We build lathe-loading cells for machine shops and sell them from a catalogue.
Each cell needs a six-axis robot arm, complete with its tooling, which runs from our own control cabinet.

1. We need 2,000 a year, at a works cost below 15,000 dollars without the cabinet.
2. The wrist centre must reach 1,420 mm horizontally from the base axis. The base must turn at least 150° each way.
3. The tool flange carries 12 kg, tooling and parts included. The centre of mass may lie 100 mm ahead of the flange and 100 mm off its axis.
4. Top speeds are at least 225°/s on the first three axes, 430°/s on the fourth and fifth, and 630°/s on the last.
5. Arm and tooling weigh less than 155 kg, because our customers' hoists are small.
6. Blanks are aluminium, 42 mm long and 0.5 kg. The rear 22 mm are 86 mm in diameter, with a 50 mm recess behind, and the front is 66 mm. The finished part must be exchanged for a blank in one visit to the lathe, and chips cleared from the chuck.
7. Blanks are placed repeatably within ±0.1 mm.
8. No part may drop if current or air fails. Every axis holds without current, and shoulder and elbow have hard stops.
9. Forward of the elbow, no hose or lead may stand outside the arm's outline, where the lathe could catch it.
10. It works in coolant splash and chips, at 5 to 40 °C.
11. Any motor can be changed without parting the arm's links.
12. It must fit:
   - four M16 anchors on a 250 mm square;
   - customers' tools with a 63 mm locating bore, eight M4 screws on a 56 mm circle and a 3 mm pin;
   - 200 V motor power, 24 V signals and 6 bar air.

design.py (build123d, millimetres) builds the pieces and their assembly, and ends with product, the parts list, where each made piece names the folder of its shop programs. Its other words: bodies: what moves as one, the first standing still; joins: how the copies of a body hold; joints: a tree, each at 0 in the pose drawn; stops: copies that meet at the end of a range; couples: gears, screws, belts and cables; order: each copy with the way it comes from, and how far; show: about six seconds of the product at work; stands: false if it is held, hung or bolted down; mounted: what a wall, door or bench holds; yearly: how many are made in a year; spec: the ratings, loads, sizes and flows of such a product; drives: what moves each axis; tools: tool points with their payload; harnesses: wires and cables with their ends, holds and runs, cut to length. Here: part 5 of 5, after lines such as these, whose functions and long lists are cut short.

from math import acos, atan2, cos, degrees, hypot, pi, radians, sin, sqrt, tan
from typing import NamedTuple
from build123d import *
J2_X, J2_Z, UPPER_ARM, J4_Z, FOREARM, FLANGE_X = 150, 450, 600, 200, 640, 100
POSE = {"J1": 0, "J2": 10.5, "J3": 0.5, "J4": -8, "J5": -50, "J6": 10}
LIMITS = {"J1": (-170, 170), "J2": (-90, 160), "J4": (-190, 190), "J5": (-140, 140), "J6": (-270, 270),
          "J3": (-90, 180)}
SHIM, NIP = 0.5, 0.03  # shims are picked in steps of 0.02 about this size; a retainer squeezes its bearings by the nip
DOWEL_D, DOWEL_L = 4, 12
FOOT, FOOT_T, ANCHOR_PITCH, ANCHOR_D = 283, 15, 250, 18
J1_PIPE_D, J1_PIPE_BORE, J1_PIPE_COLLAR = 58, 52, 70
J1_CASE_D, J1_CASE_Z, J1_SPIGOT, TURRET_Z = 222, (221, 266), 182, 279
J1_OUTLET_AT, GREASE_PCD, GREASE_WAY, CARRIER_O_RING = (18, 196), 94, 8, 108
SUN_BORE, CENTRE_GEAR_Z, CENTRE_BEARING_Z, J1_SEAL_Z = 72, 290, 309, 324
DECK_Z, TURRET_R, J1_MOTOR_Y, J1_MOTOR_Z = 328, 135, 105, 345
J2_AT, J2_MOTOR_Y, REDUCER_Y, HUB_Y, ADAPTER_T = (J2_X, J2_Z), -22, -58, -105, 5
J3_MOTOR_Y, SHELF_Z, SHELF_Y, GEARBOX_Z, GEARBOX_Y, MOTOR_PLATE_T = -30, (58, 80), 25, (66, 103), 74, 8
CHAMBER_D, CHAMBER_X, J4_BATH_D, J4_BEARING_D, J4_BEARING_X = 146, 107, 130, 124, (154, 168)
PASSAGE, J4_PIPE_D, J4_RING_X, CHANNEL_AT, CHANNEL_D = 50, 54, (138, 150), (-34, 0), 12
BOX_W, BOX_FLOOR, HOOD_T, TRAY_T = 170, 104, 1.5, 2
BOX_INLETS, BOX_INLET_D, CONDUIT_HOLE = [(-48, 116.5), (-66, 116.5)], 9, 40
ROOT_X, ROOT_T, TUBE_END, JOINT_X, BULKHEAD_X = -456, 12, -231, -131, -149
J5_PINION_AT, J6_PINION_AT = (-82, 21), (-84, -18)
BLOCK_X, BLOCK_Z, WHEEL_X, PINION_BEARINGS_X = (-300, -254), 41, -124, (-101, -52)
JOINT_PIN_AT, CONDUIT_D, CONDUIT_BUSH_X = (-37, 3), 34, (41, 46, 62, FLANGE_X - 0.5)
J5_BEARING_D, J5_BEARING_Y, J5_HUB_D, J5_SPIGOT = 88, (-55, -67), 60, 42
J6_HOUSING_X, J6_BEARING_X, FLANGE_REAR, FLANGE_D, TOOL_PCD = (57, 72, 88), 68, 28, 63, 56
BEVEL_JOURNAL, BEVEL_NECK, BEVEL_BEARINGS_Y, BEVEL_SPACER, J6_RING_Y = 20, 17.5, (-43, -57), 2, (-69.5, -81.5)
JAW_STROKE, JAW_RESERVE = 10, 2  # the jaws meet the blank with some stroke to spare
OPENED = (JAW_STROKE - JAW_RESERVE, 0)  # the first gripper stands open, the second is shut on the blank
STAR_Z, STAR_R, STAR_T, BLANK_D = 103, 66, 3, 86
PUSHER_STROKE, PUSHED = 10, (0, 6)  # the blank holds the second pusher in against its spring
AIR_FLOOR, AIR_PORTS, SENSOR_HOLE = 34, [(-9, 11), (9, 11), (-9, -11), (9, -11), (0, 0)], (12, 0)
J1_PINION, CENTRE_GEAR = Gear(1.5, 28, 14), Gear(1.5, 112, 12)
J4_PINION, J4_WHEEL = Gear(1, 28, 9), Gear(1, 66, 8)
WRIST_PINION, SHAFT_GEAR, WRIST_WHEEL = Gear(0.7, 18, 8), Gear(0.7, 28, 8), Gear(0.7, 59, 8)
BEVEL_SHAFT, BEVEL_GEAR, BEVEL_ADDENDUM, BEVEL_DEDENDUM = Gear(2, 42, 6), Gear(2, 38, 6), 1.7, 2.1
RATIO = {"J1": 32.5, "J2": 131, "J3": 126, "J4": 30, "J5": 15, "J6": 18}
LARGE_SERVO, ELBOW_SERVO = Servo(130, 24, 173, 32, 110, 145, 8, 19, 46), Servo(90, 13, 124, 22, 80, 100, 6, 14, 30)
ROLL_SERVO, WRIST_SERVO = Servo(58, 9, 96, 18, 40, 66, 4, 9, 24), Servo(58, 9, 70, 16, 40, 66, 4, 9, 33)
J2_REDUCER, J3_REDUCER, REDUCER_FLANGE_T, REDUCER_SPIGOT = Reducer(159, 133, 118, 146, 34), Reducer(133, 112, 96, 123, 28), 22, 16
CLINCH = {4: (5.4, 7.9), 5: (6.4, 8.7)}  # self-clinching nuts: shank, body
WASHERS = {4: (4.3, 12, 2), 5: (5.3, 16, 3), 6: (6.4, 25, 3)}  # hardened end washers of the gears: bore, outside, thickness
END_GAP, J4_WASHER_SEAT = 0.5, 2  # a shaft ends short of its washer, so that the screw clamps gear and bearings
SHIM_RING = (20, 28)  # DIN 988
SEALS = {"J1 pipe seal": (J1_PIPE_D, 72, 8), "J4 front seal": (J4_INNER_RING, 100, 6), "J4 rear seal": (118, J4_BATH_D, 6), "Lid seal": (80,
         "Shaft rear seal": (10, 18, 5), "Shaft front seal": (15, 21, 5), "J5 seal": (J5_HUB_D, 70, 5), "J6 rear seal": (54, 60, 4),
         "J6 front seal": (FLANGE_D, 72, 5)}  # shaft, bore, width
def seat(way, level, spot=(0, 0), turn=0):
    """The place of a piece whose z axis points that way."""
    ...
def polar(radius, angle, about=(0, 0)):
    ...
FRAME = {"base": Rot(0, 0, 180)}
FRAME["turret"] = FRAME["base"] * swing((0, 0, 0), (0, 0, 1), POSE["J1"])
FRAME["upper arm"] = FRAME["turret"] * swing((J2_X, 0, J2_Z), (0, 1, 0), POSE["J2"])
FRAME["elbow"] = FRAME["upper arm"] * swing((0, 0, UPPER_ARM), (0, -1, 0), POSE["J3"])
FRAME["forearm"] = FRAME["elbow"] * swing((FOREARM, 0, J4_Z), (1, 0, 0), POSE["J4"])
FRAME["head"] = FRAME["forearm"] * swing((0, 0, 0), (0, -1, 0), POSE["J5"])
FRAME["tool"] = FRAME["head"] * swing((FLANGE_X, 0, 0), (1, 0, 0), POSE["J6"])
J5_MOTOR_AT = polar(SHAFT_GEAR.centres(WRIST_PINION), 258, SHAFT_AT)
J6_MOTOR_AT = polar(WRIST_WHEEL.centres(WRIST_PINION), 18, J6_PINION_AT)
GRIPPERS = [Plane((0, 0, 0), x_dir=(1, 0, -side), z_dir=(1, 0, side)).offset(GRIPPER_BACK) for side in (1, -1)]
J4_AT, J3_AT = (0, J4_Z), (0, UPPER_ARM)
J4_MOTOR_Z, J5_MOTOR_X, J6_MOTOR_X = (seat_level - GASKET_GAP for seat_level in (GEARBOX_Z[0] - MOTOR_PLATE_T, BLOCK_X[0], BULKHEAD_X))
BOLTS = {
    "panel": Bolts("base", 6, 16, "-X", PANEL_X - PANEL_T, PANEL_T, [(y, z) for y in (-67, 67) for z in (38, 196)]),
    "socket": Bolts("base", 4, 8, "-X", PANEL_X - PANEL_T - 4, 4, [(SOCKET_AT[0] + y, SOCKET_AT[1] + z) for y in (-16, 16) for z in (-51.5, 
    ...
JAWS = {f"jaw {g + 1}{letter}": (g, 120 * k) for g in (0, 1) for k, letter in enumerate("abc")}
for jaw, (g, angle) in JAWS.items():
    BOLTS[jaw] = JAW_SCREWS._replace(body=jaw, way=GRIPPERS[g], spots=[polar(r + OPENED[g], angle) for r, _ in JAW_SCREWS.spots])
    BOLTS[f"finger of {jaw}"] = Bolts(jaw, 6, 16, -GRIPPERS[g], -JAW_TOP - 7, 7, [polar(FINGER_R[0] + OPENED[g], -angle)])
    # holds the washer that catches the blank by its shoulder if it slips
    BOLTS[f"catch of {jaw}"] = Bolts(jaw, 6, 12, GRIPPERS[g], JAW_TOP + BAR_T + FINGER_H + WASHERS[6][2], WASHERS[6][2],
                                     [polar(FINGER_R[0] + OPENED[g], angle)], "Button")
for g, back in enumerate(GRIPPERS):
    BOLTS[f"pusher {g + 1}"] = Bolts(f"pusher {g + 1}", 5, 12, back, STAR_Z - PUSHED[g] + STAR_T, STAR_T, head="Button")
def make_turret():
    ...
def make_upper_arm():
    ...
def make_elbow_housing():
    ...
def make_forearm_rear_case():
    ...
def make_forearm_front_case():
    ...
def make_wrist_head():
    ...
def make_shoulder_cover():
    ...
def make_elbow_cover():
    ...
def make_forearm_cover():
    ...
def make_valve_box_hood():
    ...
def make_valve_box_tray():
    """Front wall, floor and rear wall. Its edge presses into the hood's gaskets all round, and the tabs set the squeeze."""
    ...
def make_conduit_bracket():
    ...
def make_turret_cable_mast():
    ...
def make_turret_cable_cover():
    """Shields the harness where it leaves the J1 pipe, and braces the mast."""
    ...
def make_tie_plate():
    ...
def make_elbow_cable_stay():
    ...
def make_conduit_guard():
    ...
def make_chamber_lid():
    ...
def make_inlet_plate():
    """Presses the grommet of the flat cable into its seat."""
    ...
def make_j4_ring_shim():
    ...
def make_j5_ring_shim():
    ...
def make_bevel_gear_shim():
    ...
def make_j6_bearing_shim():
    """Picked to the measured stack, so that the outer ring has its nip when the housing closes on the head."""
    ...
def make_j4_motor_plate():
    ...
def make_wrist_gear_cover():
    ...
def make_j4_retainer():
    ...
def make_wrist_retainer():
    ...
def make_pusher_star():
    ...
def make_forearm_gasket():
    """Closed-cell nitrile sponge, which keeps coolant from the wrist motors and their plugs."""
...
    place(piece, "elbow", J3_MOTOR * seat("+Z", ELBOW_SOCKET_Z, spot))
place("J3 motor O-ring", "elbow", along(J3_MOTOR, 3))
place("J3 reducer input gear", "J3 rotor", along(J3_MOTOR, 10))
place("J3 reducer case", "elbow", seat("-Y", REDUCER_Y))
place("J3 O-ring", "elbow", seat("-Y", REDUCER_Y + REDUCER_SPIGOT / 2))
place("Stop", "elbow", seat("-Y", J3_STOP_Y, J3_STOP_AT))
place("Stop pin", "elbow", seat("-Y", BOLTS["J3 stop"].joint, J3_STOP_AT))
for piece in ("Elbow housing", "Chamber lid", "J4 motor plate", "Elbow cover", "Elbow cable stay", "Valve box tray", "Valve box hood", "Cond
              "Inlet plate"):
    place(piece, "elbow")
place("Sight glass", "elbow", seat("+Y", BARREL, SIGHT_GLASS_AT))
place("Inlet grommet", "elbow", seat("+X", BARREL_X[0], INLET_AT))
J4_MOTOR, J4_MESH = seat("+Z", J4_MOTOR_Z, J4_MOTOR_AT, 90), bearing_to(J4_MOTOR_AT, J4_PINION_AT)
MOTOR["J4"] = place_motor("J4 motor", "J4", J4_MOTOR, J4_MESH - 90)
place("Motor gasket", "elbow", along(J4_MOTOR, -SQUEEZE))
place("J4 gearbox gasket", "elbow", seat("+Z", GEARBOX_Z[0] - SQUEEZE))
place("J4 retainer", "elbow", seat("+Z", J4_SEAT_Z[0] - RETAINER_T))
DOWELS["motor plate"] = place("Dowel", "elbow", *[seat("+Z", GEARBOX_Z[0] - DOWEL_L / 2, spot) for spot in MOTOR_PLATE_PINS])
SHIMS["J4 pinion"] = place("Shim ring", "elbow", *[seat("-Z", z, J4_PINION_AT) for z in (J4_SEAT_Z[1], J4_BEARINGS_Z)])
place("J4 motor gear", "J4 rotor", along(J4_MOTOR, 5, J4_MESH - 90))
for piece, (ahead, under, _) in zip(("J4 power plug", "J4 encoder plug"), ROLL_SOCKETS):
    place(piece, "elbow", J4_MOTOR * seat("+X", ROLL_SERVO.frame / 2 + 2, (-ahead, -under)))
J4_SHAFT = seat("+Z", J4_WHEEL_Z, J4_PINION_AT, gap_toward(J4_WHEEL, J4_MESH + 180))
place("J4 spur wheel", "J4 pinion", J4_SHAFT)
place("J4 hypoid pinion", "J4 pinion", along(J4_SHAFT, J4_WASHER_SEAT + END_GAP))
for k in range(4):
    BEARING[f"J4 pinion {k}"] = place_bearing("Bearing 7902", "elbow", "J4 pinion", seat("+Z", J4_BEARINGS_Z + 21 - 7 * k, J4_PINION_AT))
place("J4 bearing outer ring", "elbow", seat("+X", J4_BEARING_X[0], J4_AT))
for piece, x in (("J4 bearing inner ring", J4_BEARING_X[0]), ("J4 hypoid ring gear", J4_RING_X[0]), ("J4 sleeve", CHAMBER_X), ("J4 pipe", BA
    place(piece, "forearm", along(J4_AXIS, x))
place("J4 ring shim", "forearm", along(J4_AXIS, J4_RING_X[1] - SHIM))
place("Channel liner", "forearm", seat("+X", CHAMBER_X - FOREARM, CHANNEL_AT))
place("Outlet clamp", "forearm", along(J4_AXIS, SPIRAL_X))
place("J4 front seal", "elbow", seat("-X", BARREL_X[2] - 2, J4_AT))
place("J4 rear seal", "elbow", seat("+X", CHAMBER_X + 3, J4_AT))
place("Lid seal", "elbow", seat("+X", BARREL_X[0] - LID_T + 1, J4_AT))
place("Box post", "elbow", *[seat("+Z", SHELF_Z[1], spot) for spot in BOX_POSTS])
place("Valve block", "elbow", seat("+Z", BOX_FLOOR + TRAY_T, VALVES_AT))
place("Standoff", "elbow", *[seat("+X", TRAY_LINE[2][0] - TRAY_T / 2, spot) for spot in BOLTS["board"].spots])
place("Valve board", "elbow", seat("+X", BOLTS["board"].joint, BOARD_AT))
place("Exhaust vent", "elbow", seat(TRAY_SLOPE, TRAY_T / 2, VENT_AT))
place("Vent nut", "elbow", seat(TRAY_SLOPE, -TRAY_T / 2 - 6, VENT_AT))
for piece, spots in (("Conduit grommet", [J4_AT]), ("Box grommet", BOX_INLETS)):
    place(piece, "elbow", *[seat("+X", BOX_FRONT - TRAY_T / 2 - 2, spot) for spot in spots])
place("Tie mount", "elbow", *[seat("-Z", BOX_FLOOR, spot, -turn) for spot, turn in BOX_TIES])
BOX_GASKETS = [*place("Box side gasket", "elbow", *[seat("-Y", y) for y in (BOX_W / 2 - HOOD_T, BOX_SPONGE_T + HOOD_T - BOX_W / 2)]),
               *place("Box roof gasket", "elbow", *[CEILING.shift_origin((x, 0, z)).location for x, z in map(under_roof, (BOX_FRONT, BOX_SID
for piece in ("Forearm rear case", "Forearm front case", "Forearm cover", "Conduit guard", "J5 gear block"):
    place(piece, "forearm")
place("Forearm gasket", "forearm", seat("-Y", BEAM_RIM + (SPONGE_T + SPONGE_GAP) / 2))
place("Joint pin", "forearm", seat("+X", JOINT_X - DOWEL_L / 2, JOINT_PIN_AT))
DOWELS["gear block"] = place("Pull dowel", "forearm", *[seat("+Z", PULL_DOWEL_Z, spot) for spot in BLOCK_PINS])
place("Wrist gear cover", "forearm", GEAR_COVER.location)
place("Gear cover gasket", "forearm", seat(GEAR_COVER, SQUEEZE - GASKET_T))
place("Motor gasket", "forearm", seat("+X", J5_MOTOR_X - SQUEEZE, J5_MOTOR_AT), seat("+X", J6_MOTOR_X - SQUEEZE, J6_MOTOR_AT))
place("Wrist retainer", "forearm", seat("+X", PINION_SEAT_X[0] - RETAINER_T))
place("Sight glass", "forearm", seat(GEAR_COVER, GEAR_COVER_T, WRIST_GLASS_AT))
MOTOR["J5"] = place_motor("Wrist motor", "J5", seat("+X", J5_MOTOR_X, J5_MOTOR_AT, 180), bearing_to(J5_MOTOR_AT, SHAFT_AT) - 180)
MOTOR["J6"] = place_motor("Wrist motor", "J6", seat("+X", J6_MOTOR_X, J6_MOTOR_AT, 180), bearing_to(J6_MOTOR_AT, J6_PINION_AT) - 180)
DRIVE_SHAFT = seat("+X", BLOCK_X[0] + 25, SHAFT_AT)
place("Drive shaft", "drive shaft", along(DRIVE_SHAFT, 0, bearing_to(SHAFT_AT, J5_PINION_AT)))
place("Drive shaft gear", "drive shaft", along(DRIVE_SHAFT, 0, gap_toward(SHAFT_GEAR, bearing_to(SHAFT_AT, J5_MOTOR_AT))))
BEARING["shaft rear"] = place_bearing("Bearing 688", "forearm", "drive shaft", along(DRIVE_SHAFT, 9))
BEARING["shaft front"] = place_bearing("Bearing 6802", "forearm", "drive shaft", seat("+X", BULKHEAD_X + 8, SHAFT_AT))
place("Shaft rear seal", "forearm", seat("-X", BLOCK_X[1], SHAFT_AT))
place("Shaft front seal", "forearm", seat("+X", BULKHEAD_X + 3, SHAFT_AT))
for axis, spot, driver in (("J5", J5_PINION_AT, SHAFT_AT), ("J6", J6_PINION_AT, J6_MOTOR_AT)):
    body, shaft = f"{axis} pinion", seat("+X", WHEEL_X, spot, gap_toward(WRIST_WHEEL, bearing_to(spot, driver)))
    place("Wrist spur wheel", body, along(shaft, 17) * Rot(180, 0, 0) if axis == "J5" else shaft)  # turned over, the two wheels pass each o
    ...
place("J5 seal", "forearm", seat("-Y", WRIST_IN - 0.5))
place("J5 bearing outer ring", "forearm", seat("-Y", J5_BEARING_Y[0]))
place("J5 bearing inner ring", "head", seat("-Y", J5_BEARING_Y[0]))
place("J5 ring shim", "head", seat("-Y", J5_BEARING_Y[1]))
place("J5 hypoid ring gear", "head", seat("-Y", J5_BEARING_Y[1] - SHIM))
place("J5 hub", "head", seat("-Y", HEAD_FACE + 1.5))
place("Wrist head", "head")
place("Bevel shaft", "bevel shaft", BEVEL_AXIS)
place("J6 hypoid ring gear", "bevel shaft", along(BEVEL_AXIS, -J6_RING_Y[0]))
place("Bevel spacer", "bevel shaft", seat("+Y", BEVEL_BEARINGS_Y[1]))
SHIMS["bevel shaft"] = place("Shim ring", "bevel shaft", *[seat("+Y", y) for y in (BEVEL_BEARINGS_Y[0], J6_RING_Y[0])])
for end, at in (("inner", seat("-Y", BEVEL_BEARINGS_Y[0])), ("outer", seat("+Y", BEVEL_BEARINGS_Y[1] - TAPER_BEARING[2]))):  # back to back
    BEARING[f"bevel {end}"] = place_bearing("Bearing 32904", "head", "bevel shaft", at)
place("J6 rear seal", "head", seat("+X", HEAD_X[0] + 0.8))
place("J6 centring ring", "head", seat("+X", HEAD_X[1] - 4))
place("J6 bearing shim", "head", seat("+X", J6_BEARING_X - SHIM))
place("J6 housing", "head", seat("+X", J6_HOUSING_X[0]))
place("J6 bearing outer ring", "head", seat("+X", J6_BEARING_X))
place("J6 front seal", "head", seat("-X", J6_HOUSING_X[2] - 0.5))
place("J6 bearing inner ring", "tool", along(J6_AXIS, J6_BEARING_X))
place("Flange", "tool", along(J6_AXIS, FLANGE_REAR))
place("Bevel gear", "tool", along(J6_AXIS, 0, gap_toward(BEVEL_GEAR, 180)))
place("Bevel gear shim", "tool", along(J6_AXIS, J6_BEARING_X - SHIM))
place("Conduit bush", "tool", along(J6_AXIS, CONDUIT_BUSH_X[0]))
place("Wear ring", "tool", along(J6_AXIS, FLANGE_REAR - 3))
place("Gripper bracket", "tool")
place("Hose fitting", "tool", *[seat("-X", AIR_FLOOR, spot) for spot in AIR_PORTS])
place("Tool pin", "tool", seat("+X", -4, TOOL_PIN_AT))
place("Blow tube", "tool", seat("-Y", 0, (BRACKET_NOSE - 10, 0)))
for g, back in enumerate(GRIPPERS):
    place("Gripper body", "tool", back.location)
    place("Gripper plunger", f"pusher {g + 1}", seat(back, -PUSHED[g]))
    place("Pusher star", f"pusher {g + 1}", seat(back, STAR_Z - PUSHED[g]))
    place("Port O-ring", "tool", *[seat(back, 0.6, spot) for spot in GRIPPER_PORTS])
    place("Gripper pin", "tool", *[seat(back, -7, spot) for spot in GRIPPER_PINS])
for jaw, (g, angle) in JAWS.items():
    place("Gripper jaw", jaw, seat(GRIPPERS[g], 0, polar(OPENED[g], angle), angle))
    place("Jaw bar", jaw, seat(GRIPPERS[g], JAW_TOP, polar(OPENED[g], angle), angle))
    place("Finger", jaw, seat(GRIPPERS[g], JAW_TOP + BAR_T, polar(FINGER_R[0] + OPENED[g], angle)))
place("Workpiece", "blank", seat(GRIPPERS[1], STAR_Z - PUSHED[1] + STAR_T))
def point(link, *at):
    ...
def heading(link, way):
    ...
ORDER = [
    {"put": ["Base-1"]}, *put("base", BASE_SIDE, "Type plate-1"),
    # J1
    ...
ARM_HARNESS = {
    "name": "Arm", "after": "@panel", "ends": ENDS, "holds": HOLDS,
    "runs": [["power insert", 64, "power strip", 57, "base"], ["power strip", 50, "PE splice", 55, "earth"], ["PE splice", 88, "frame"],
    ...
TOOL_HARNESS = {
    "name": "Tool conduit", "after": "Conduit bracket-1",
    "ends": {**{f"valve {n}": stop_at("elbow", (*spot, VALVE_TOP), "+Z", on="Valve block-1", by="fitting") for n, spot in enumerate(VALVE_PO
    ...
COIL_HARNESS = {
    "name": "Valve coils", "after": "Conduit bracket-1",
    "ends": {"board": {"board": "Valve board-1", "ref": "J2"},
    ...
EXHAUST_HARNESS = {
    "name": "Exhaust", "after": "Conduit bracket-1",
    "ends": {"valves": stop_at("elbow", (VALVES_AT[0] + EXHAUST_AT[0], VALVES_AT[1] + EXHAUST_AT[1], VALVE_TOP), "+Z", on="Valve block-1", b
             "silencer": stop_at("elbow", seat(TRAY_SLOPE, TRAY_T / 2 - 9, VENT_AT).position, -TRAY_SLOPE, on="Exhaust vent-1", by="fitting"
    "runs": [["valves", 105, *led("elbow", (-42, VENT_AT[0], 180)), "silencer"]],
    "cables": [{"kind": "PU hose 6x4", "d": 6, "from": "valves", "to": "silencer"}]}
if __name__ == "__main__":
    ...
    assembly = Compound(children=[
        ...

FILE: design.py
        *copies("J1 pipe seal", make_lip_seal(*SEALS["J1 pipe seal"])),  # J1 pipe seal
        *copies("Turret", make_turret()),  # Turret
        *copies("Turret cable mast", make_turret_cable_mast()),  # Turret cable mast
        *copies("Turret cable cover", make_turret_cable_cover()),  # Turret cable cover
        *copies("Main motor stator", make_stator(LARGE_SERVO)),  # Main motor stator
        *copies("Main motor brake", make_brake(LARGE_SERVO)),  # Main motor brake
        *copies("Main motor encoder", make_encoder(LARGE_SERVO)),  # Main motor encoder
        *copies("Main motor rotor", make_rotor(LARGE_SERVO)),  # Main motor rotor
        *copies("J1 pinion", make_j1_pinion()),  # J1 pinion
        *copies("Main motor O-ring", make_o_ring(LARGE_SERVO.pilot - 3)),  # Main motor O-ring
        *copies("Power plug", make_angled_plug(23)),  # Power plug
        *copies("Encoder plug", make_angled_plug(12)),  # Encoder plug
        *copies("Brake plug", make_angled_plug(12)),  # Brake plug
        *copies("Tie mount", make_tie_mount()),  # Tie mount
        *copies("Shoulder cover", make_shoulder_cover()),  # Shoulder cover
        *copies("Stop", make_stop()),  # Stop
        *copies("Stop pin", make_stop_pin()),  # Stop pin
        *copies("J2 reducer case", make_reducer_case(J2_REDUCER, BOLTS["J2 case"])),  # J2 reducer case
        *copies("J2 O-ring", make_o_ring(J2_REDUCER.spigot - 3)),  # J2 O-ring
        *copies("J2 reducer input gear", make_reducer_input(J2_REDUCER, LARGE_SERVO, BOLTS["J2 input"])),  # J2 reducer input gear
        *copies("Upper arm", make_upper_arm()),  # Upper arm
        *copies("J2 reducer carrier", make_reducer_carrier(J2_REDUCER, BOLTS["J2 hub"].on("-Y", REDUCER_Y))),  # J2 reducer carrier
        *copies("J2 adapter", make_j2_adapter()),  # J2 adapter
        *copies("J3 reducer carrier", make_reducer_carrier(J3_REDUCER, BOLTS["J3 hub"].on("-Y", REDUCER_Y, J3_AT))),  # J3 reducer carrier
        *copies("J3 adapter", make_j3_adapter()),  # J3 adapter
        *copies("Hole plug", make_hole_plug()),  # Hole plug
        *copies("Tie plate", make_tie_plate()),  # Tie plate
        *copies("J3 motor stator", make_stator(ELBOW_SERVO)),  # J3 motor stator
        *copies("J3 motor brake", make_brake(ELBOW_SERVO)),  # J3 motor brake
        *copies("J3 motor encoder", make_encoder(ELBOW_SERVO)),  # J3 motor encoder
        *copies("J3 motor rotor", make_rotor(ELBOW_SERVO)),  # J3 motor rotor
        *copies("J3 power plug", make_straight_plug(12, ring=4)),  # J3 power plug
        *copies("J3 encoder plug", make_straight_plug(12, ring=3)),  # J3 encoder plug
        *copies("J3 motor O-ring", make_o_ring(ELBOW_SERVO.pilot - 3)),  # J3 motor O-ring
        *copies("J3 reducer input gear", make_reducer_input(J3_REDUCER, ELBOW_SERVO, BOLTS["J3 input"])),  # J3 reducer input gear
        *copies("J3 reducer case", make_reducer_case(J3_REDUCER, BOLTS["J3 case"])),  # J3 reducer case
        *copies("J3 O-ring", make_o_ring(J3_REDUCER.spigot - 3)),  # J3 O-ring
        *copies("Elbow housing", make_elbow_housing()),  # Elbow housing
        *copies("Chamber lid", make_chamber_lid()),  # Chamber lid
        *copies("J4 motor plate", make_j4_motor_plate()),  # J4 motor plate
        *copies("Elbow cover", make_elbow_cover()),  # Elbow cover
        *copies("Elbow cable stay", make_elbow_cable_stay()),  # Elbow cable stay
        *copies("Valve box tray", make_valve_box_tray()),  # Valve box tray
        *copies("Valve box hood", make_valve_box_hood()),  # Valve box hood
        *copies("Conduit bracket", make_conduit_bracket()),  # Conduit bracket
        *copies("Sight glass", make_sight_glass()),  # Sight glass
        *copies("Inlet grommet", make_inlet_grommet()),  # Inlet grommet
        *copies("Inlet plate", make_inlet_plate()),  # Inlet plate
        *copies("J4 motor stator", make_stator(ROLL_SERVO)),  # J4 motor stator
        *copies("J4 motor brake", make_brake(ROLL_SERVO)),  # J4 motor brake
        *copies("J4 motor encoder", make_encoder(ROLL_SERVO)),  # J4 motor encoder
        *copies("J4 motor rotor", make_rotor(ROLL_SERVO)),  # J4 motor rotor
        *copies("Motor gasket", make_motor_gasket()),  # Motor gasket
        *copies("J4 gearbox gasket", make_j4_gearbox_gasket()),  # J4 gearbox gasket
        *copies("J4 retainer", make_j4_retainer()),  # J4 retainer
        *copies("J4 motor gear", make_j4_motor_gear()),  # J4 motor gear
        *copies("J4 power plug", make_straight_plug(17)),  # J4 power plug
        *copies("J4 encoder plug", make_straight_plug(12)),  # J4 encoder plug
        *copies("J4 spur wheel", make_j4_spur_wheel()),  # J4 spur wheel
        *copies("J4 hypoid pinion", make_hypoid_pinion(25 - J4_WASHER_SEAT, 27.5, (16, 13), (19, 15))),  # J4 hypoid pinion
        *copies("Bearing 7902 outer ring", make_ball_ring("7902", outer=True)),  # Bearing 7902 outer ring
        *copies("Bearing 7902 inner ring", make_ball_ring("7902", outer=False)),  # Bearing 7902 inner ring
        *copies("J4 bearing outer ring", make_j4_bearing(outer=True)),  # J4 bearing outer ring
        *copies("J4 bearing inner ring", make_j4_bearing(outer=False)),  # J4 bearing inner ring
        *copies("J4 hypoid ring gear", make_j4_ring_gear()),  # J4 hypoid ring gear
        *copies("J4 sleeve", make_j4_sleeve()),  # J4 sleeve
        *copies("J4 pipe", make_j4_pipe()),  # J4 pipe
        *copies("Channel liner", make_ring(CHANNEL_D - 1, CHANNEL_D - 0.05, FOREARM + ROOT_X + ROOT_T - CHAMBER_X)),  # Channel liner
        *copies("Outlet clamp", make_outlet_clamp()),  # Outlet clamp
        *copies("J4 front seal", make_lip_seal(*SEALS["J4 front seal"])),  # J4 front seal
        *copies("J4 rear seal", make_lip_seal(*SEALS["J4 rear seal"])),  # J4 rear seal
        *copies("Lid seal", make_lip_seal(*SEALS["Lid seal"])),  # Lid seal
        *copies("Box post", make_ring(6.4, 14, BOX_FLOOR - SHELF_Z[1])),  # Box post
        *copies("Valve block", make_valve_block()),  # Valve block
        *copies("Standoff", make_ring(3, 4.2, 8)),  # Standoff
        *copies("Valve board", make_valve_board()),  # Valve board
        *copies("Exhaust vent", make_vent()),  # Exhaust vent
        *copies("Vent nut", make_vent_nut()),  # Vent nut
        *copies("Conduit grommet", make_grommet(CONDUIT_HOLE, CONDUIT_D)),  # Conduit grommet
        *copies("Box grommet", make_grommet(BOX_INLET_D, 5.8)),  # Box grommet
        *copies("Box side gasket", make_box_side_gasket()),  # Box side gasket
        *copies("Box roof gasket", make_box_roof_gasket()),  # Box roof gasket
        *copies("Forearm rear case", make_forearm_rear_case()),  # Forearm rear case
        *copies("Forearm front case", make_forearm_front_case()),  # Forearm front case
        *copies("Forearm cover", make_forearm_cover()),  # Forearm cover
        *copies("Conduit guard", make_conduit_guard()),  # Conduit guard
        *copies("J5 gear block", make_j5_gear_block()),  # J5 gear block
        *copies("Forearm gasket", make_forearm_gasket()),  # Forearm gasket
        *copies("Conduit bush", make_conduit_bush()),  # Conduit bush
        *copies("Joint pin", make_pin(DOWEL_D, DOWEL_L)),  # Joint pin
        *copies("Dowel", make_pin(DOWEL_D, DOWEL_L)),  # Dowel
        *copies("Pull dowel", make_pull_dowel()),  # Pull dowel
        *copies("Shim ring", make_ring(*SHIM_RING, SHIM)),  # Shim ring
        *copies("J4 ring shim", make_j4_ring_shim()),  # J4 ring shim
        *copies("J5 ring shim", make_j5_ring_shim()),  # J5 ring shim
        *copies("Bevel gear shim", make_bevel_gear_shim()),  # Bevel gear shim
        *copies("Wrist gear cover", make_wrist_gear_cover()),  # Wrist gear cover
        *copies("Gear cover gasket", make_gear_cover_gasket()),  # Gear cover gasket
        *copies("Wrist retainer", make_wrist_retainer()),  # Wrist retainer
        *copies("Wrist motor stator", make_stator(WRIST_SERVO)),  # Wrist motor stator
        *copies("Wrist motor brake", make_brake(WRIST_SERVO)),  # Wrist motor brake
        *copies("Wrist motor encoder", make_encoder(WRIST_SERVO)),  # Wrist motor encoder
        *copies("Wrist motor rotor", make_rotor(WRIST_SERVO)),  # Wrist motor rotor
        *copies("Drive shaft", make_drive_shaft()),  # Drive shaft
        *copies("Drive shaft gear", make_drive_shaft_gear()),  # Drive shaft gear
        *copies("Bearing 688 outer ring", make_ball_ring("688", outer=True)),  # Bearing 688 outer ring
        *copies("Bearing 688 inner ring", make_ball_ring("688", outer=False)),  # Bearing 688 inner ring
        *copies("Bearing 6802 outer ring", make_ball_ring("6802", outer=True)),  # Bearing 6802 outer ring
        *copies("Bearing 6802 inner ring", make_ball_ring("6802", outer=False)),  # Bearing 6802 inner ring
        *copies("Shaft rear seal", make_lip_seal(*SEALS["Shaft rear seal"])),  # Shaft rear seal
        *copies("Shaft front seal", make_lip_seal(*SEALS["Shaft front seal"])),  # Shaft front seal
        *copies("Wrist spur wheel", make_wrist_spur_wheel()),  # Wrist spur wheel
        *copies("J5 hypoid pinion", make_hypoid_pinion(17, 54.5, (12, 8), (13.4, 13.5))),  # J5 hypoid pinion
        *copies("Pinion collar", make_pinion_collar()),  # Pinion collar
        *copies("Bearing spacer", make_bearing_spacer()),  # Bearing spacer
        *copies("Pinion spacer", make_pinion_spacer()),  # Pinion spacer
        *copies("J6 hypoid pinion", make_hypoid_pinion(17, 54.5, (13, 21), (11.4, 16))),  # J6 hypoid pinion
        *copies("J5 seal", make_lip_seal(*SEALS["J5 seal"])),  # J5 seal
        *copies("J5 bearing outer ring", make_j5_bearing(outer=True)),  # J5 bearing outer ring
        *copies("J5 bearing inner ring", make_j5_bearing(outer=False)),  # J5 bearing inner ring
        *copies("J5 hypoid ring gear", make_j5_ring_gear()),  # J5 hypoid ring gear
        *copies("J5 hub", make_j5_hub()),  # J5 hub
        *copies("Wrist head", make_wrist_head()),  # Wrist head
        *copies("Bevel shaft", make_bevel_shaft()),  # Bevel shaft
        *copies("J6 hypoid ring gear", make_j6_ring_gear()),  # J6 hypoid ring gear
        *copies("Bevel spacer", make_ring(*SHIM_RING, BEVEL_SPACER)),  # Bevel spacer
        *copies("Bearing 32904 outer ring", make_taper_ring(outer=True)),  # Bearing 32904 outer ring
        *copies("Bearing 32904 inner ring", make_taper_ring(outer=False)),  # Bearing 32904 inner ring
        *copies("J6 rear seal", make_lip_seal(*SEALS["J6 rear seal"])),  # J6 rear seal
        *copies("J6 centring ring", make_j6_centring_ring()),  # J6 centring ring
        *copies("J6 bearing shim", make_j6_bearing_shim()),  # J6 bearing shim
        *copies("J6 housing", make_j6_housing()),  # J6 housing
        *copies("J6 bearing outer ring", make_j6_bearing(outer=True)),  # J6 bearing outer ring
        *copies("J6 front seal", make_lip_seal(*SEALS["J6 front seal"])),  # J6 front seal
        *copies("J6 bearing inner ring", make_j6_bearing(outer=False)),  # J6 bearing inner ring
        *copies("Flange", make_flange()),  # Flange
        *copies("Bevel gear", make_bevel_gear()),  # Bevel gear
        *copies("Wear ring", make_wear_ring()),  # Wear ring
        *copies("Gripper bracket", make_gripper_bracket()),  # Gripper bracket
        *copies("Hose fitting", make_air_fitting(5, 8, 12, 4)),  # Hose fitting
        *copies("Tool pin", make_pin(3, 8)),  # Tool pin
        *copies("Blow tube", make_blow_tube()),  # Blow tube
        *copies("Gripper body", make_gripper_body()),  # Gripper body
        *copies("Gripper plunger", make_gripper_plunger()),  # Gripper plunger
        *copies("Pusher star", make_pusher_star()),  # Pusher star
        *copies("Port O-ring", make_o_ring(6, 1.5)),  # Port O-ring
        *copies("Gripper pin", make_pin(4, 12)),  # Gripper pin
        *copies("Gripper jaw", make_gripper_jaw()),  # Gripper jaw
        *copies("Jaw bar", make_jaw_bar()),  # Jaw bar
        *copies("Finger", make_finger()),  # Finger
        *copies("Workpiece", make_workpiece()),  # Workpiece
        *copies("Button screw M3x6", make_screw("Button", 3, 6)),  # Button screw M3x6
        *copies("Button screw M3x10", make_screw("Button", 3, 10)),  # Button screw M3x10
        *copies("Button screw M4x6", make_screw("Button", 4, 6)),  # Button screw M4x6
        *copies("Button screw M5x8", make_screw("Button", 5, 8)),  # Button screw M5x8
        *copies("Button screw M5x12", make_screw("Button", 5, 12)),  # Button screw M5x12
        *copies("Button screw M5x16", make_screw("Button", 5, 16)),  # Button screw M5x16
        *copies("Button screw M6x12", make_screw("Button", 6, 12)),  # Button screw M6x12
        *copies("Cap screw M3x6", make_screw("Cap", 3, 6)),  # Cap screw M3x6
        *copies("Cap screw M3x25", make_screw("Cap", 3, 25)),  # Cap screw M3x25
        *copies("Cap screw M4x6", make_screw("Cap", 4, 6)),  # Cap screw M4x6
        *copies("Cap screw M4x8", make_screw("Cap", 4, 8)),  # Cap screw M4x8
        *copies("Cap screw M4x10", make_screw("Cap", 4, 10)),  # Cap screw M4x10
        *copies("Cap screw M4x12", make_screw("Cap", 4, 12)),  # Cap screw M4x12
        *copies("Cap screw M4x16", make_screw("Cap", 4, 16)),  # Cap screw M4x16
        *copies("Cap screw M4x20", make_screw("Cap", 4, 20)),  # Cap screw M4x20
        *copies("Cap screw M4x25", make_screw("Cap", 4, 25)),  # Cap screw M4x25
        *copies("Cap screw M4x50", make_screw("Cap", 4, 50)),  # Cap screw M4x50
        *copies("Cap screw M5x8", make_screw("Cap", 5, 8)),  # Cap screw M5x8
        *copies("Cap screw M5x10", make_screw("Cap", 5, 10)),  # Cap screw M5x10
        *copies("Cap screw M5x12", make_screw("Cap", 5, 12)),  # Cap screw M5x12
        *copies("Cap screw M5x16", make_screw("Cap", 5, 16)),  # Cap screw M5x16
        *copies("Cap screw M5x20", make_screw("Cap", 5, 20)),  # Cap screw M5x20
        *copies("Cap screw M5x35", make_screw("Cap", 5, 35)),  # Cap screw M5x35
        *copies("Cap screw M6x16", make_screw("Cap", 6, 16)),  # Cap screw M6x16
        *copies("Cap screw M6x22", make_screw("Cap", 6, 22)),  # Cap screw M6x22
        *copies("Cap screw M6x30", make_screw("Cap", 6, 30)),  # Cap screw M6x30
        *copies("Cap screw M6x35", make_screw("Cap", 6, 35)),  # Cap screw M6x35
        *copies("Cap screw M8x35", make_screw("Cap", 8, 35)),  # Cap screw M8x35
        *copies("Cap screw M8x40", make_screw("Cap", 8, 40)),  # Cap screw M8x40
        *copies("Cap screw M8x45", make_screw("Cap", 8, 45)),  # Cap screw M8x45
        *copies("Cap screw M8x70", make_screw("Cap", 8, 70)),  # Cap screw M8x70
        *copies("Cap screw M10x45", make_screw("Cap", 10, 45)),  # Cap screw M10x45
        *copies("Cap screw M10x50", make_screw("Cap", 10, 50)),  # Cap screw M10x50
        *copies("Cap screw M12x70", make_screw("Cap", 12, 70)),  # Cap screw M12x70
        *copies("Plug screw M8x10", make_plug_screw(8, 10)),  # Plug screw M8x10
        *copies("Sealing screw M6x8", make_sealing_screw(6, 8)),  # Sealing screw M6x8
        *copies("Sealing screw M8x8", make_sealing_screw(8, 8)),  # Sealing screw M8x8
        *copies("Sealing screw M8x10", make_sealing_screw(8, 10)),  # Sealing screw M8x10
        *copies("Washer M4", make_ring(*WASHERS[4])),  # Washer M4
        *copies("Washer M5", make_ring(*WASHERS[5])),  # Washer M5
        *copies("Washer M6", make_ring(*WASHERS[6])),  # Washer M6
    ])

# ================================================================ parts list
WHITE = "#e9e6dc paint"
MADE = {  # material, finish: pieces
    ("cast iron", WHITE): ["Base", "Turret"],
    ("aluminium A356", WHITE): ["Upper arm", "Elbow housing", "Forearm rear case", "Forearm front case", "Wrist head"],
    ("aluminium 6061-T6", WHITE): ["Chamber lid", "Wrist gear cover"],
    ("aluminium 6061-T6", "black anodised"): ["J4 motor plate", "Gripper bracket", "J1 spacer ring"],
    ("aluminium 6061-T6", "aluminium"): ["J5 gear block"],
    ("aluminium 6061-T6", "grey anodised"): ["J4 pipe"],
    ("ABS", "#e9e6dc plastic"): ["Shoulder cover", "Elbow cover", "Forearm cover"],
    ("steel DC01", "#b3262a paint"): ["Valve box hood", "Valve box tray"],
    ("mild steel S235", WHITE): ["Connector plate", "Turret cable mast", "Turret cable cover", "Conduit guard", "Inlet plate"],
    ("structural steel S355", WHITE): ["Tie plate", "Elbow cable stay"],
    ("structural steel S355", "blackened steel"): ["J4 retainer", "Wrist retainer"],
    ("rubber NBR", "black rubber"): ["Motor gasket", "J4 gearbox gasket", "Gear cover gasket"],
    ("foam", "black rubber"): ["Forearm gasket", "Box side gasket", "Box roof gasket"],
    ("alloy steel 42CrMo4", "blackened steel"): ["Stop pin"],
    ("mild steel S235", "zinc steel"): ["Base cable bracket", "Conduit bracket"],
    ("case-hardening steel 16MnCr5", "ground steel"): ["Centre gear", "J1 pinion", "J4 motor gear", "J4 spur wheel", "Drive shaft", "Drive shaft gear",
                                                       "Wrist spur wheel", "Bevel shaft", "Bevel gear"],
    ("steel C45", "blackened steel"): ["J1 pipe", "J2 adapter", "J3 adapter", "J4 sleeve", "Pinion collar", "J6 housing", "J6 centring ring", "Flange", "Finger"],
    ("steel C45", "ground steel"): ["Bearing spacer", "Pinion spacer"],
    ("steel C45", "nickel"): ["J5 hub", "Jaw bar"],
    ("stainless steel 304", "stainless steel"): ["Pusher star", "Blow tube", "J4 ring shim", "J5 ring shim", "Bevel gear shim", "J6 bearing shim", "Type plate"],
    ("PTFE", "white plastic"): ["Wear ring"],
    ("acetal (POM)", "black plastic"): ["Conduit bush"],
    ("FR4", "green"): ["Valve board"],
}
PIECES = {name: {"folder": name.lower().replace(" ", "_"), "material": material, "finish": finish} for (material, finish), names in MADE.items()
          for name in names}


def buy(article, finish, material="steel", **grams):
    """The pieces of one bought article, with the mass of each; an underscore in a name is a space."""
    for name, mass in grams.items():
        name = name.replace("_", " ")
        PIECES[name] = {"bought": article, "finish": finish, "material": material, "grams": mass, "threads": THREADS.get(name, [])}


for b in BOLTS.values():
    size = f"M{b.size}x{b.length}"
    if b.head == "Sealing":
        buy(f"sealing plug {size} with a bonded NBR ring", "blackened steel", **{f"Sealing screw {size}": b.size})
    elif b.head == "Plug":
        buy(f"headless hex socket plug {size}, coated with thread sealant", "blackened steel", **{f"Plug screw {size}": 3})
    else:
        standard, finish = {"Cap": ("ISO4762", "blackened steel"), "Button": ("ISO7380", "zinc steel")}[b.head]
        PIECES[f"{b.head} screw {size}"] = {"bought": f"{standard} {size}", "finish": finish}
for name, (d, outside, width) in SEALS.items():
    buy(f"rotary shaft seal {d} x {outside} x {width}, type A, nbr", "black rubber", "rubber NBR", **{name: round((outside ** 2 - d ** 2) * width / 600, 1)})
for size, (_, outside, thickness) in WASHERS.items():
    buy(f"shaft end washer M{size}, {outside} x {thickness}, hardened steel 45 HRC", "blackened steel",
        **{f"Washer M{size}": round(outside ** 2 * thickness / 180, 1)})
for name in ("688", "6802"):
    PIECES |= {f"Bearing {name} {ring} ring": {"bought": f"BEARING {name}"} for ring in ("inner", "outer")}
for name, d in (("Pipe", J1_PIPE_D), ("J1", J1_SPIGOT), ("J2", J2_REDUCER.spigot), ("J3", J3_REDUCER.spigot), ("Main motor", LARGE_SERVO.pilot),
                ("J3 motor", ELBOW_SERVO.pilot)):
    PIECES[f"{name} O-ring"] = {"bought": f"ORING {d - 3}x2"}
PIECES |= {"Joint pin": {"bought": "ISO2338 4x12"}, "Tool pin": {"bought": "ISO2338 3x8"}, "Standoff": {"bought": "STANDOFF M3x8"},
           "Earth stud": {"bought": "STUD M5x16"}, "Earth nut": {"bought": "ISO4032 M5"}, "Air inlet nut": {"bought": "ISO4035 M8"},
           "Gripper pin": {"bought": "ISO2338 4x12"}, "Carrier O-ring": {"bought": f"ORING {CARRIER_O_RING}x2"}, "Port O-ring": {"bought": "ORING 6x1.5"},
           "Dowel": {"bought": f"ISO2338 {DOWEL_D}x{DOWEL_L}"}, **{f"Clinch nut M{size}": {"bought": f"CLINCH M{size}"} for size in CLINCH}}
buy("pull dowel ISO 8735, 6 m6 x 16, hardened, tapped M4", "ground steel", Pull_dowel=2.9)
buy("toothed lock washer DIN 6798 A 5.3", "zinc steel", Toothed_washer=0.3)
for name, rating, masses in (("Main", "130 frame, 2.3 kW, 8 N m at standstill, 5000 rpm", (6200, 1900, 1100, 400)),
                             ("J3", "90 frame, 1 kW, 2.5 N m, 5000 rpm", (2900, 800, 550, 250)),
                             ("J4", "58 frame, 400 W, 0.9 N m, 6000 rpm", (1000, 300, 200, 100)),
                             ("Wrist", "58 frame, 300 W, 0.6 N m, 6000 rpm", (720, 230, 160, 90))):
    for part, finish, mass in zip(("stator", "rotor", "brake", "encoder"), ("black paint", "steel", "zinc steel", "red plastic"), masses):
        buy(f"AC servo motor 200 V, {rating}, with spring brake and absolute encoder", finish, **{f"{name} motor {part}": mass})
buy("hollow cycloidal reducer 32.5:1, 490 N m, with main bearings", "blackened steel", J1_reducer_case=6000, J1_reducer_carrier=7000, J1_reducer_sun=1500)
buy("cycloidal reducer 131:1, 412 N m, with main bearings", "blackened steel", J2_reducer_case=1900, J2_reducer_carrier=4200, J2_reducer_input_gear=200)
buy("cycloidal reducer 126:1, 245 N m, with main bearings", "blackened steel", J3_reducer_case=1300, J3_reducer_carrier=2500, J3_reducer_input_gear=100)
# The hypoid sets are open gear pairs, cut and lapped to order by a gear maker; their teeth are left undrawn
buy("hypoid reducer set 30:1, lapped pair", "ground steel", J4_hypoid_pinion=110, J4_hypoid_ring_gear=670)
buy("hypoid reducer set 15:1, right hand, lapped pair", "ground steel", J5_hypoid_pinion=115, J5_hypoid_ring_gear=220)
buy("hypoid reducer set 18:1, left hand, lapped pair", "ground steel", J6_hypoid_pinion=130, J6_hypoid_ring_gear=105)
buy("angular contact bearing 7902, 15 x 28 x 7, matched in fours: two tandem pairs, preloaded back to back", "ground steel", Bearing_7902_outer_ring=9, Bearing_7902_inner_ring=6)
buy("taper roller bearing 32904, 20 x 37 x 12", "ground steel", Bearing_32904_outer_ring=17, Bearing_32904_inner_ring=38)
buy("shim ring 20 x 28 x 0.5, steel, DIN 988, picked to suit", "steel", Shim_ring=1.2)
buy("shim ring 20 x 28 x 2, steel, DIN 988, picked for the preload", "steel", Bevel_spacer=4.7)
buy("thin section bearing 70 x 90 x 10, radial", "ground steel", Bearing_6814_outer_ring=85, Bearing_6814_inner_ring=50)
buy("bolted crossed roller bearing 54 x 124 x 14, long inner ring", "ground steel", J4_bearing_outer_ring=560, J4_bearing_inner_ring=980)
buy("bolted crossed roller bearing 42 x 88 x 12", "ground steel", J5_bearing_outer_ring=267, J5_bearing_inner_ring=133)
buy("slim crossed roller bearing 60 x 76 x 8", "ground steel", J6_bearing_outer_ring=52, J6_bearing_inner_ring=48)
buy("urethane buffer sleeve 36 x 24 x 23, 90 Shore A", "black rubber", "TPU", Stop=15)
buy("ribbed hole plug 38", "#2b282e plastic", "PA6", Hole_plug=4)
buy("oil sight glass M16 x 1.5 with sealing ring", "#3a3a3c plastic", "aluminium", Sight_glass=9)
buy("heavy-duty bulkhead socket 16B with leading earth: power insert, 36 contacts of 10 A, 400 V; screened signal insert, 27 of 4 A",
    "grey paint", "aluminium", Panel_socket=330)
buy("battery box with four alkaline C cells, 6 V, and a 0.5 A fuse", "black plastic", "ABS", Battery_box=340)
buy("bulkhead air coupling M8, 6 mm tube, 10 bar", "nickel", "brass", Air_inlet=30)
buy("slim push-in fitting M5 with inner hexagon, for 4 mm hose, 10 bar", "nickel", "brass", Hose_fitting=3)
buy("angled motor plug M23, 8 pins, with a seal for two cables", "nickel", "zinc", Power_plug=120)
buy("angled encoder plug M12, 8 pins, screened", "black plastic", "PA6", Encoder_plug=20)
buy("angled brake plug M12, 2 pins, 250 V", "nickel", "zinc", Brake_plug=25)
buy("screw-locked motor plug M12 power, 5 pins and earth, 630 V 8 A, IP67", "black plastic", "PA6", J3_power_plug=15)
buy("screw-locked encoder plug M12, 8 pins, screened, IP67", "nickel", "zinc", J3_encoder_plug=18)
buy("motor plug M17, 6 pins", "black plastic", "zinc", J4_power_plug=40)
buy("encoder plug M12, 8 pins, screened", "nickel", "zinc", J4_encoder_plug=25)
buy("slit grommet for flat cable 17 x 5", "black rubber", "rubber NBR", Inlet_grommet=7)
buy("rubber clamp band 56 with an eye for flat cable", "black rubber", "rubber NBR", Outlet_clamp=5)
buy("polyamide sleeving 12 x 11, cut to length", "white plastic", "PA6", Channel_liner=2)
buy("sealing grommet for a 40 mm hole, 34 mm conduit, 2 mm panel", "black rubber", "rubber NBR", Conduit_grommet=4)
buy("sealing grommet for a 9 mm hole, 6 mm cable, 2 mm panel", "black rubber", "rubber NBR", Box_grommet=0.6)
buy("screw-on cable tie mount", "black plastic", "PA6", Tie_mount=3)
buy("spacer sleeve 14 x 6.4 x 24", "black anodised", "aluminium", Box_post=8)
# A coil opens its gripper, so without current the jaws shut. If the supply fails the check valves trap the air, and if a hose bursts the spring holds.
buy("valve block 24 V, 1 W a coil: two 5/2 solenoid valves with double pilot check valves, one 3/2 normally closed, common exhaust",
    "aluminium", "aluminium", Valve_block=300)
buy("bulkhead exhaust silencer M25 with push-in inlet for 6 mm hose", "black plastic", "PA6", Exhaust_vent=25)
buy("locknut M25 x 1.5", "black plastic", "PA6", Vent_nut=3)
GRIPPER = "three-jaw gripper 100 with double-acting air cylinder, 10 mm a jaw, 1000 N at 6 bar, 300 N grip-keeping spring, jaw sensor and sprung pusher"
buy(GRIPPER, "#55523c paint", "aluminium", Gripper_body=1050)
buy(GRIPPER, "blackened steel", Gripper_jaw=100, Gripper_plunger=15)
buy("turning blank 86 x 42", "#6e1420 paint", "aluminium", Workpiece=490)
PIECES["Workpiece"]["prop"] = True

# ================================================================ joins and joints
SHEET_OF = {"base bracket": "Base cable bracket", "shoulder cover": "Turret cable mast", "cable cover": "Turret cable mast"}
PRESSED = [("J1 pipe seal-1", "Turret-1"), ("J4 front seal-1", "Elbow housing-1"), ("J4 rear seal-1", "Elbow housing-1"), ("Lid seal-1", "Chamber lid-1"),
           ("Shaft rear seal-1", "J5 gear block-1"), ("Shaft front seal-1", "Forearm rear case-1"), ("J5 seal-1", "Forearm front case-1"),
           ("J6 rear seal-1", "Wrist head-1"), ("J6 front seal-1", "J6 housing-1"), ("J4 pipe-1", "J4 sleeve-1"), ("Drive shaft gear-1", "Drive shaft-1"),
           ("Bevel gear-1", "Flange-1"), ("Joint pin-1", "Forearm rear case-1"), ("Tool pin-1", "Gripper bracket-1"),
           ("Earth stud-1", "Base cable bracket-1"), *[(f"Gripper pin-{n + 1}", "Gripper bracket-1") for n in range(4)],
           *[(nut, f"{SHEET_OF.get(name, 'Valve box tray')}-1") for name, nuts in NUTS.items() for nut in nuts],
           (BEARING["shaft front"][0], "Forearm rear case-1"), (BEARING["shaft rear"][0], "J5 gear block-1"), (BEARING["centre gear"][1], "Centre gear-1"),
           *[(pin, "Elbow housing-1") for pin in DOWELS["motor plate"]], *[(pin, "Forearm rear case-1") for pin in DOWELS["gear block"]],
           *[(f"Hole plug-{n + 1}", "Upper arm-1") for n in range(3)], *[(f"Standoff-{n + 1}", "Valve box tray-1") for n in range(4)],
           *[(rings[1], f"{name[:2]} hypoid pinion-1") for name, rings in BEARING.items() if "pinion" in name],
           *[(BEARING[f"bevel {end}"][0], "J5 hub-1") for end in ("inner", "outer")]]
BONDED = [("Blow tube-1", "Gripper bracket-1"), ("Channel liner-1", "J4 sleeve-1"), ("Type plate-1", "Base-1"),
          *[(strip, "Valve box hood-1") for strip in BOX_GASKETS],
          (BEARING["centre gear"][0], "Turret-1"), (BEARING["shaft front"][1], "Drive shaft-1")]  # these two rings slide home, in retaining compound
SEALED = [("J2 adapter-1", "Upper arm-1"), ("J2 adapter-1", "J2 reducer carrier-1"), ("J3 adapter-1", "Upper arm-1"), ("J3 adapter-1", "J3 reducer carrier-1"),
          ("J4 hypoid ring gear-1", "J4 sleeve-1"), ("J4 hypoid ring gear-1", "J4 ring shim-1"), ("J4 ring shim-1", "J4 bearing inner ring-1"),
          ("Forearm front case-1", "Forearm rear case-1"), ("Wrist head-1", "J5 hub-1"), ("J6 housing-1", "Wrist head-1"),
          ("J1 reducer carrier-1", "Base-1")]  # the carrier's screw holes lead out of the bath, outside its O-ring
LINKS = list(FRAME)
AXES = {"J1": "+Z", "J2": "+Y", "J3": "-Y", "J4": "+X", "J5": "-Y", "J6": "+X"}
SHAFTS = {"J1 centre gear": seat("+Z", CENTRE_GEAR_Z), "J1 rotor": seat("+Z", J1_MOTOR_Z, (0, J1_MOTOR_Y)), "J2 rotor": seat("+Y", J2_MOTOR_Y, J2_AT),
          "J3 rotor": J3_MOTOR, "J4 pinion": J4_SHAFT, "J4 rotor": J4_MOTOR, "J5 pinion": seat("+X", WHEEL_X, J5_PINION_AT), "drive shaft": DRIVE_SHAFT,
          "J5 rotor": seat("+X", J5_MOTOR_X, J5_MOTOR_AT), "bevel shaft": seat("-Y", J5_BEARING_Y[0]), "J6 pinion": seat("+X", WHEEL_X, J6_PINION_AT),
          "J6 rotor": seat("+X", J6_MOTOR_X, J6_MOTOR_AT)}
JOINTS = [
    *[{"name": name, "type": "hinge", "on": on, "moves": moves, "at": point(moves, 0, 0, 0), "axis": heading(moves, way),
       "range": [end - POSE[name] for end in LIMITS[name]]} for (name, way), on, moves in zip(AXES.items(), LINKS, LINKS[1:])],
    *[{"name": body, "type": "hinge", "on": LINK_OF[body], "moves": body, "at": point(body, *at.position), "axis": heading(body, Plane(at))}
      for body, at in SHAFTS.items()],
    *[{"name": jaw, "type": "slide", "on": "tool", "moves": jaw, "at": point("tool", *GRIPPERS[g].from_local_coords((*polar(33, angle), 42))),
       "axis": heading("tool", tuple(Plane(seat(GRIPPERS[g], 0, turn=angle)).x_dir)),
       "range": [end - JAW_RESERVE - OPENED[g] for end in (0, JAW_STROKE)]} for jaw, (g, angle) in JAWS.items()],
    *[{"name": f"pusher {g + 1}", "type": "slide", "on": "tool", "moves": f"pusher {g + 1}", "at": point("tool", *back.offset(STAR_Z - 12).origin),
       "axis": heading("tool", back), "range": [PUSHED[g] - PUSHER_STROKE, 0], "holds_by": [f"Gripper body-{g + 1}", f"Gripper plunger-{g + 1}"]}
      for g, back in enumerate(GRIPPERS)],
    # the blank only sticks between the fingers; if it slips, their washers catch it. With the jaws open, the chuck takes it off along the gripper's axis
    {"name": "blank", "type": "slide", "on": "tool", "moves": "blank", "at": point("tool", *GRIPPERS[1].offset(STAR_Z + 10).origin),
     "axis": heading("tool", GRIPPERS[1]), "range": [0, PUSHED[1]], "holds_by": ["Finger-4", "Workpiece-1"]},
]


def geared(follows, drive, ratio, *between, unit=False):
    return {"follows": follows, "drive": drive, "ratio": ratio, "between": list(between), **({"unit": True} if unit else {})}


COUPLES = [
    geared("J1 centre gear", "J1", RATIO["J1"], "J1 reducer sun-1", "J1 reducer carrier-1", unit=True),
    geared("J1 rotor", "J1 centre gear", -CENTRE_GEAR.teeth / J1_PINION.teeth, "J1 pinion-1", "Centre gear-1"),
    geared("J2 rotor", "J2", RATIO["J2"], "J2 reducer input gear-1", "J2 reducer carrier-1", unit=True),
    geared("J3 rotor", "J3", -RATIO["J3"], "J3 reducer input gear-1", "J3 reducer carrier-1", unit=True),
    geared("J4 pinion", "J4", RATIO["J4"], "J4 hypoid pinion-1", "J4 hypoid ring gear-1", unit=True),
    geared("J4 rotor", "J4 pinion", -J4_WHEEL.teeth / J4_PINION.teeth, "J4 motor gear-1", "J4 spur wheel-1"),
    geared("J5 pinion", "J5", RATIO["J5"], "J5 hypoid pinion-1", "J5 hypoid ring gear-1", unit=True),
    geared("drive shaft", "J5 pinion", -WRIST_WHEEL.teeth / WRIST_PINION.teeth, "Drive shaft-1", "Wrist spur wheel-1"),
    geared("J5 rotor", "drive shaft", -SHAFT_GEAR.teeth / WRIST_PINION.teeth, MOTOR["J5"][-1], "Drive shaft gear-1"),
    geared("bevel shaft", "J6", -BEVEL_GEAR.teeth / BEVEL_SHAFT.teeth, "Bevel shaft-1", "Bevel gear-1"),
    # J5 also carries the J6 ring gear round, and the controller turns the J6 motor to match; only J6's own share is listed
    geared("J6 pinion", "bevel shaft", -RATIO["J6"], "J6 hypoid pinion-1", "J6 hypoid ring gear-1", unit=True),
    geared("J6 rotor", "J6 pinion", -WRIST_WHEEL.teeth / WRIST_PINION.teeth, MOTOR["J6"][-1], "Wrist spur wheel-2"),
]
# rated and peak N m, degrees a second: the reducers' ratings on J1 to J3; motor x ratio x 0.7 on the hypoid axes.
# A reducer's rated torque is the mean over a cycle that gives its life. At full stretch J2 passes it: its motor holds 8 x 131 x 0.8 = 840 N m.
RATINGS = {"J1": (490, 1225, 230), "J2": (412, 1029, 225), "J3": (245, 612, 230), "J4": (44, 130, 430), "J5": (31, 93, 430), "J6": (22, 66, 630)}
OPEN, SHUT = ({jaw: stroke for jaw, (g, _) in JAWS.items() if g == 0} for stroke in (0, -OPENED[0]))
BLOW_TIP = (PLACES["Blow tube"][0][1] * Pos(blow_tube_line() @ 0.98)).position

product = {
    "name": "Six-axis machine-tending robot with twin three-jaw grippers",
    "yearly": 2000,
    "pieces": PIECES,
    "bodies": {body: [f"{piece}-{n + 1}" for piece, placed in PLACES.items() for n, (owner, _) in enumerate(placed) if owner == body]
               for body in [*LINKS, *LINK_OF]},
    "joins": [*[[*pair, "press"] for pair in PRESSED], *[[*pair, "glue"] for pair in BONDED + SEALED],
              ["Outlet clamp-1", "J4 pipe-1", "clamp"], ["Wear ring-1", "Flange-1", "snap"]],
    "joints": JOINTS,
    "stops": [{"joint": "blank", "at": 0, "between": ["Workpiece-1", "Pusher star-2"]},
              {"joint": "blank", "at": PUSHED[1], "between": ["Workpiece-1", WASHER["catch of jaw 2a"][0]]},
              # the first pusher stands right out; the second is held in by the gripped blank
              {"joint": "pusher 1", "at": 0, "between": ["Gripper plunger-1", "Gripper body-1"]},
              {"joint": "pusher 2", "at": 0, "between": ["Pusher star-2", "Workpiece-1"]},
              *[{"joint": f"pusher {n}", "at": pushed - PUSHER_STROKE, "between": [f"Pusher star-{n}", f"Gripper body-{n}"]}
                for n, pushed in enumerate(PUSHED, 1)]],
    "couples": COUPLES,
    "drives": [*[{"joint": axis, "by": [MOTOR[axis][0], MOTOR[axis][-1]], "rated": rated, "peak": peak, "speed": speed, "brake": True,
                  **({"with": "J5"} if axis == "J6" else {})} for axis, (rated, peak, speed) in RATINGS.items()],
               # one piston and its wedge move the three jaws of a gripper together; each is listed with a third of the force
               *[{"joint": jaw, "by": [f"Gripper body-{g + 1}", f"Gripper jaw-{n + 1}"], "rated": 330, "peak": 330, "speed": 80}
                 for n, (jaw, (g, _)) in enumerate(JAWS.items())]],
    "tools": [{"on": "Flange-1", "at": point("tool", 0, 0, 0), "payload_kg": 12}],
    "harnesses": [ARM_HARNESS, TOOL_HARNESS, COIL_HARNESS, EXHAUST_HARNESS],
    "order": ORDER,
    "show": [{"move": {"J2": 22, "J3": -8, "J5": 30}, "seconds": 1.2},  # down to the stack of blanks
             {"move": {"J2": -15, "J3": 0, "J5": 0}, "seconds": 0.9},
             {"move": {"J1": 95, "J2": 18, "J3": 8, "J4": 98, "J5": 5}, "seconds": 1.5},  # into the lathe
             {"move": SHUT, "seconds": 0.4},  # takes the finished part
             {"move": {"J6": -180}, "seconds": 0.9},  # offers the blank to the chuck
             {"move": dict.fromkeys(AXES, 0) | OPEN, "seconds": 1.5}],
    "stands": False,
    "mounted": ["Base-1"],
    "spec": {"grams": 139000,  # the arm's 130 kg, and an estimated 9 kg of valve box, grippers and blank
             "volts": 200, "mates": [["Flange-1", f"PCD {TOOL_PCD}"], ["Base-1", f"holes {ANCHOR_PITCH}"]],
             "flows": [{"of": "air", "bar": 6, "in": point("tool", AIR_FLOOR - 10, 0, 0), "out": point("tool", *BLOW_TIP), "bore": 2}]},
}
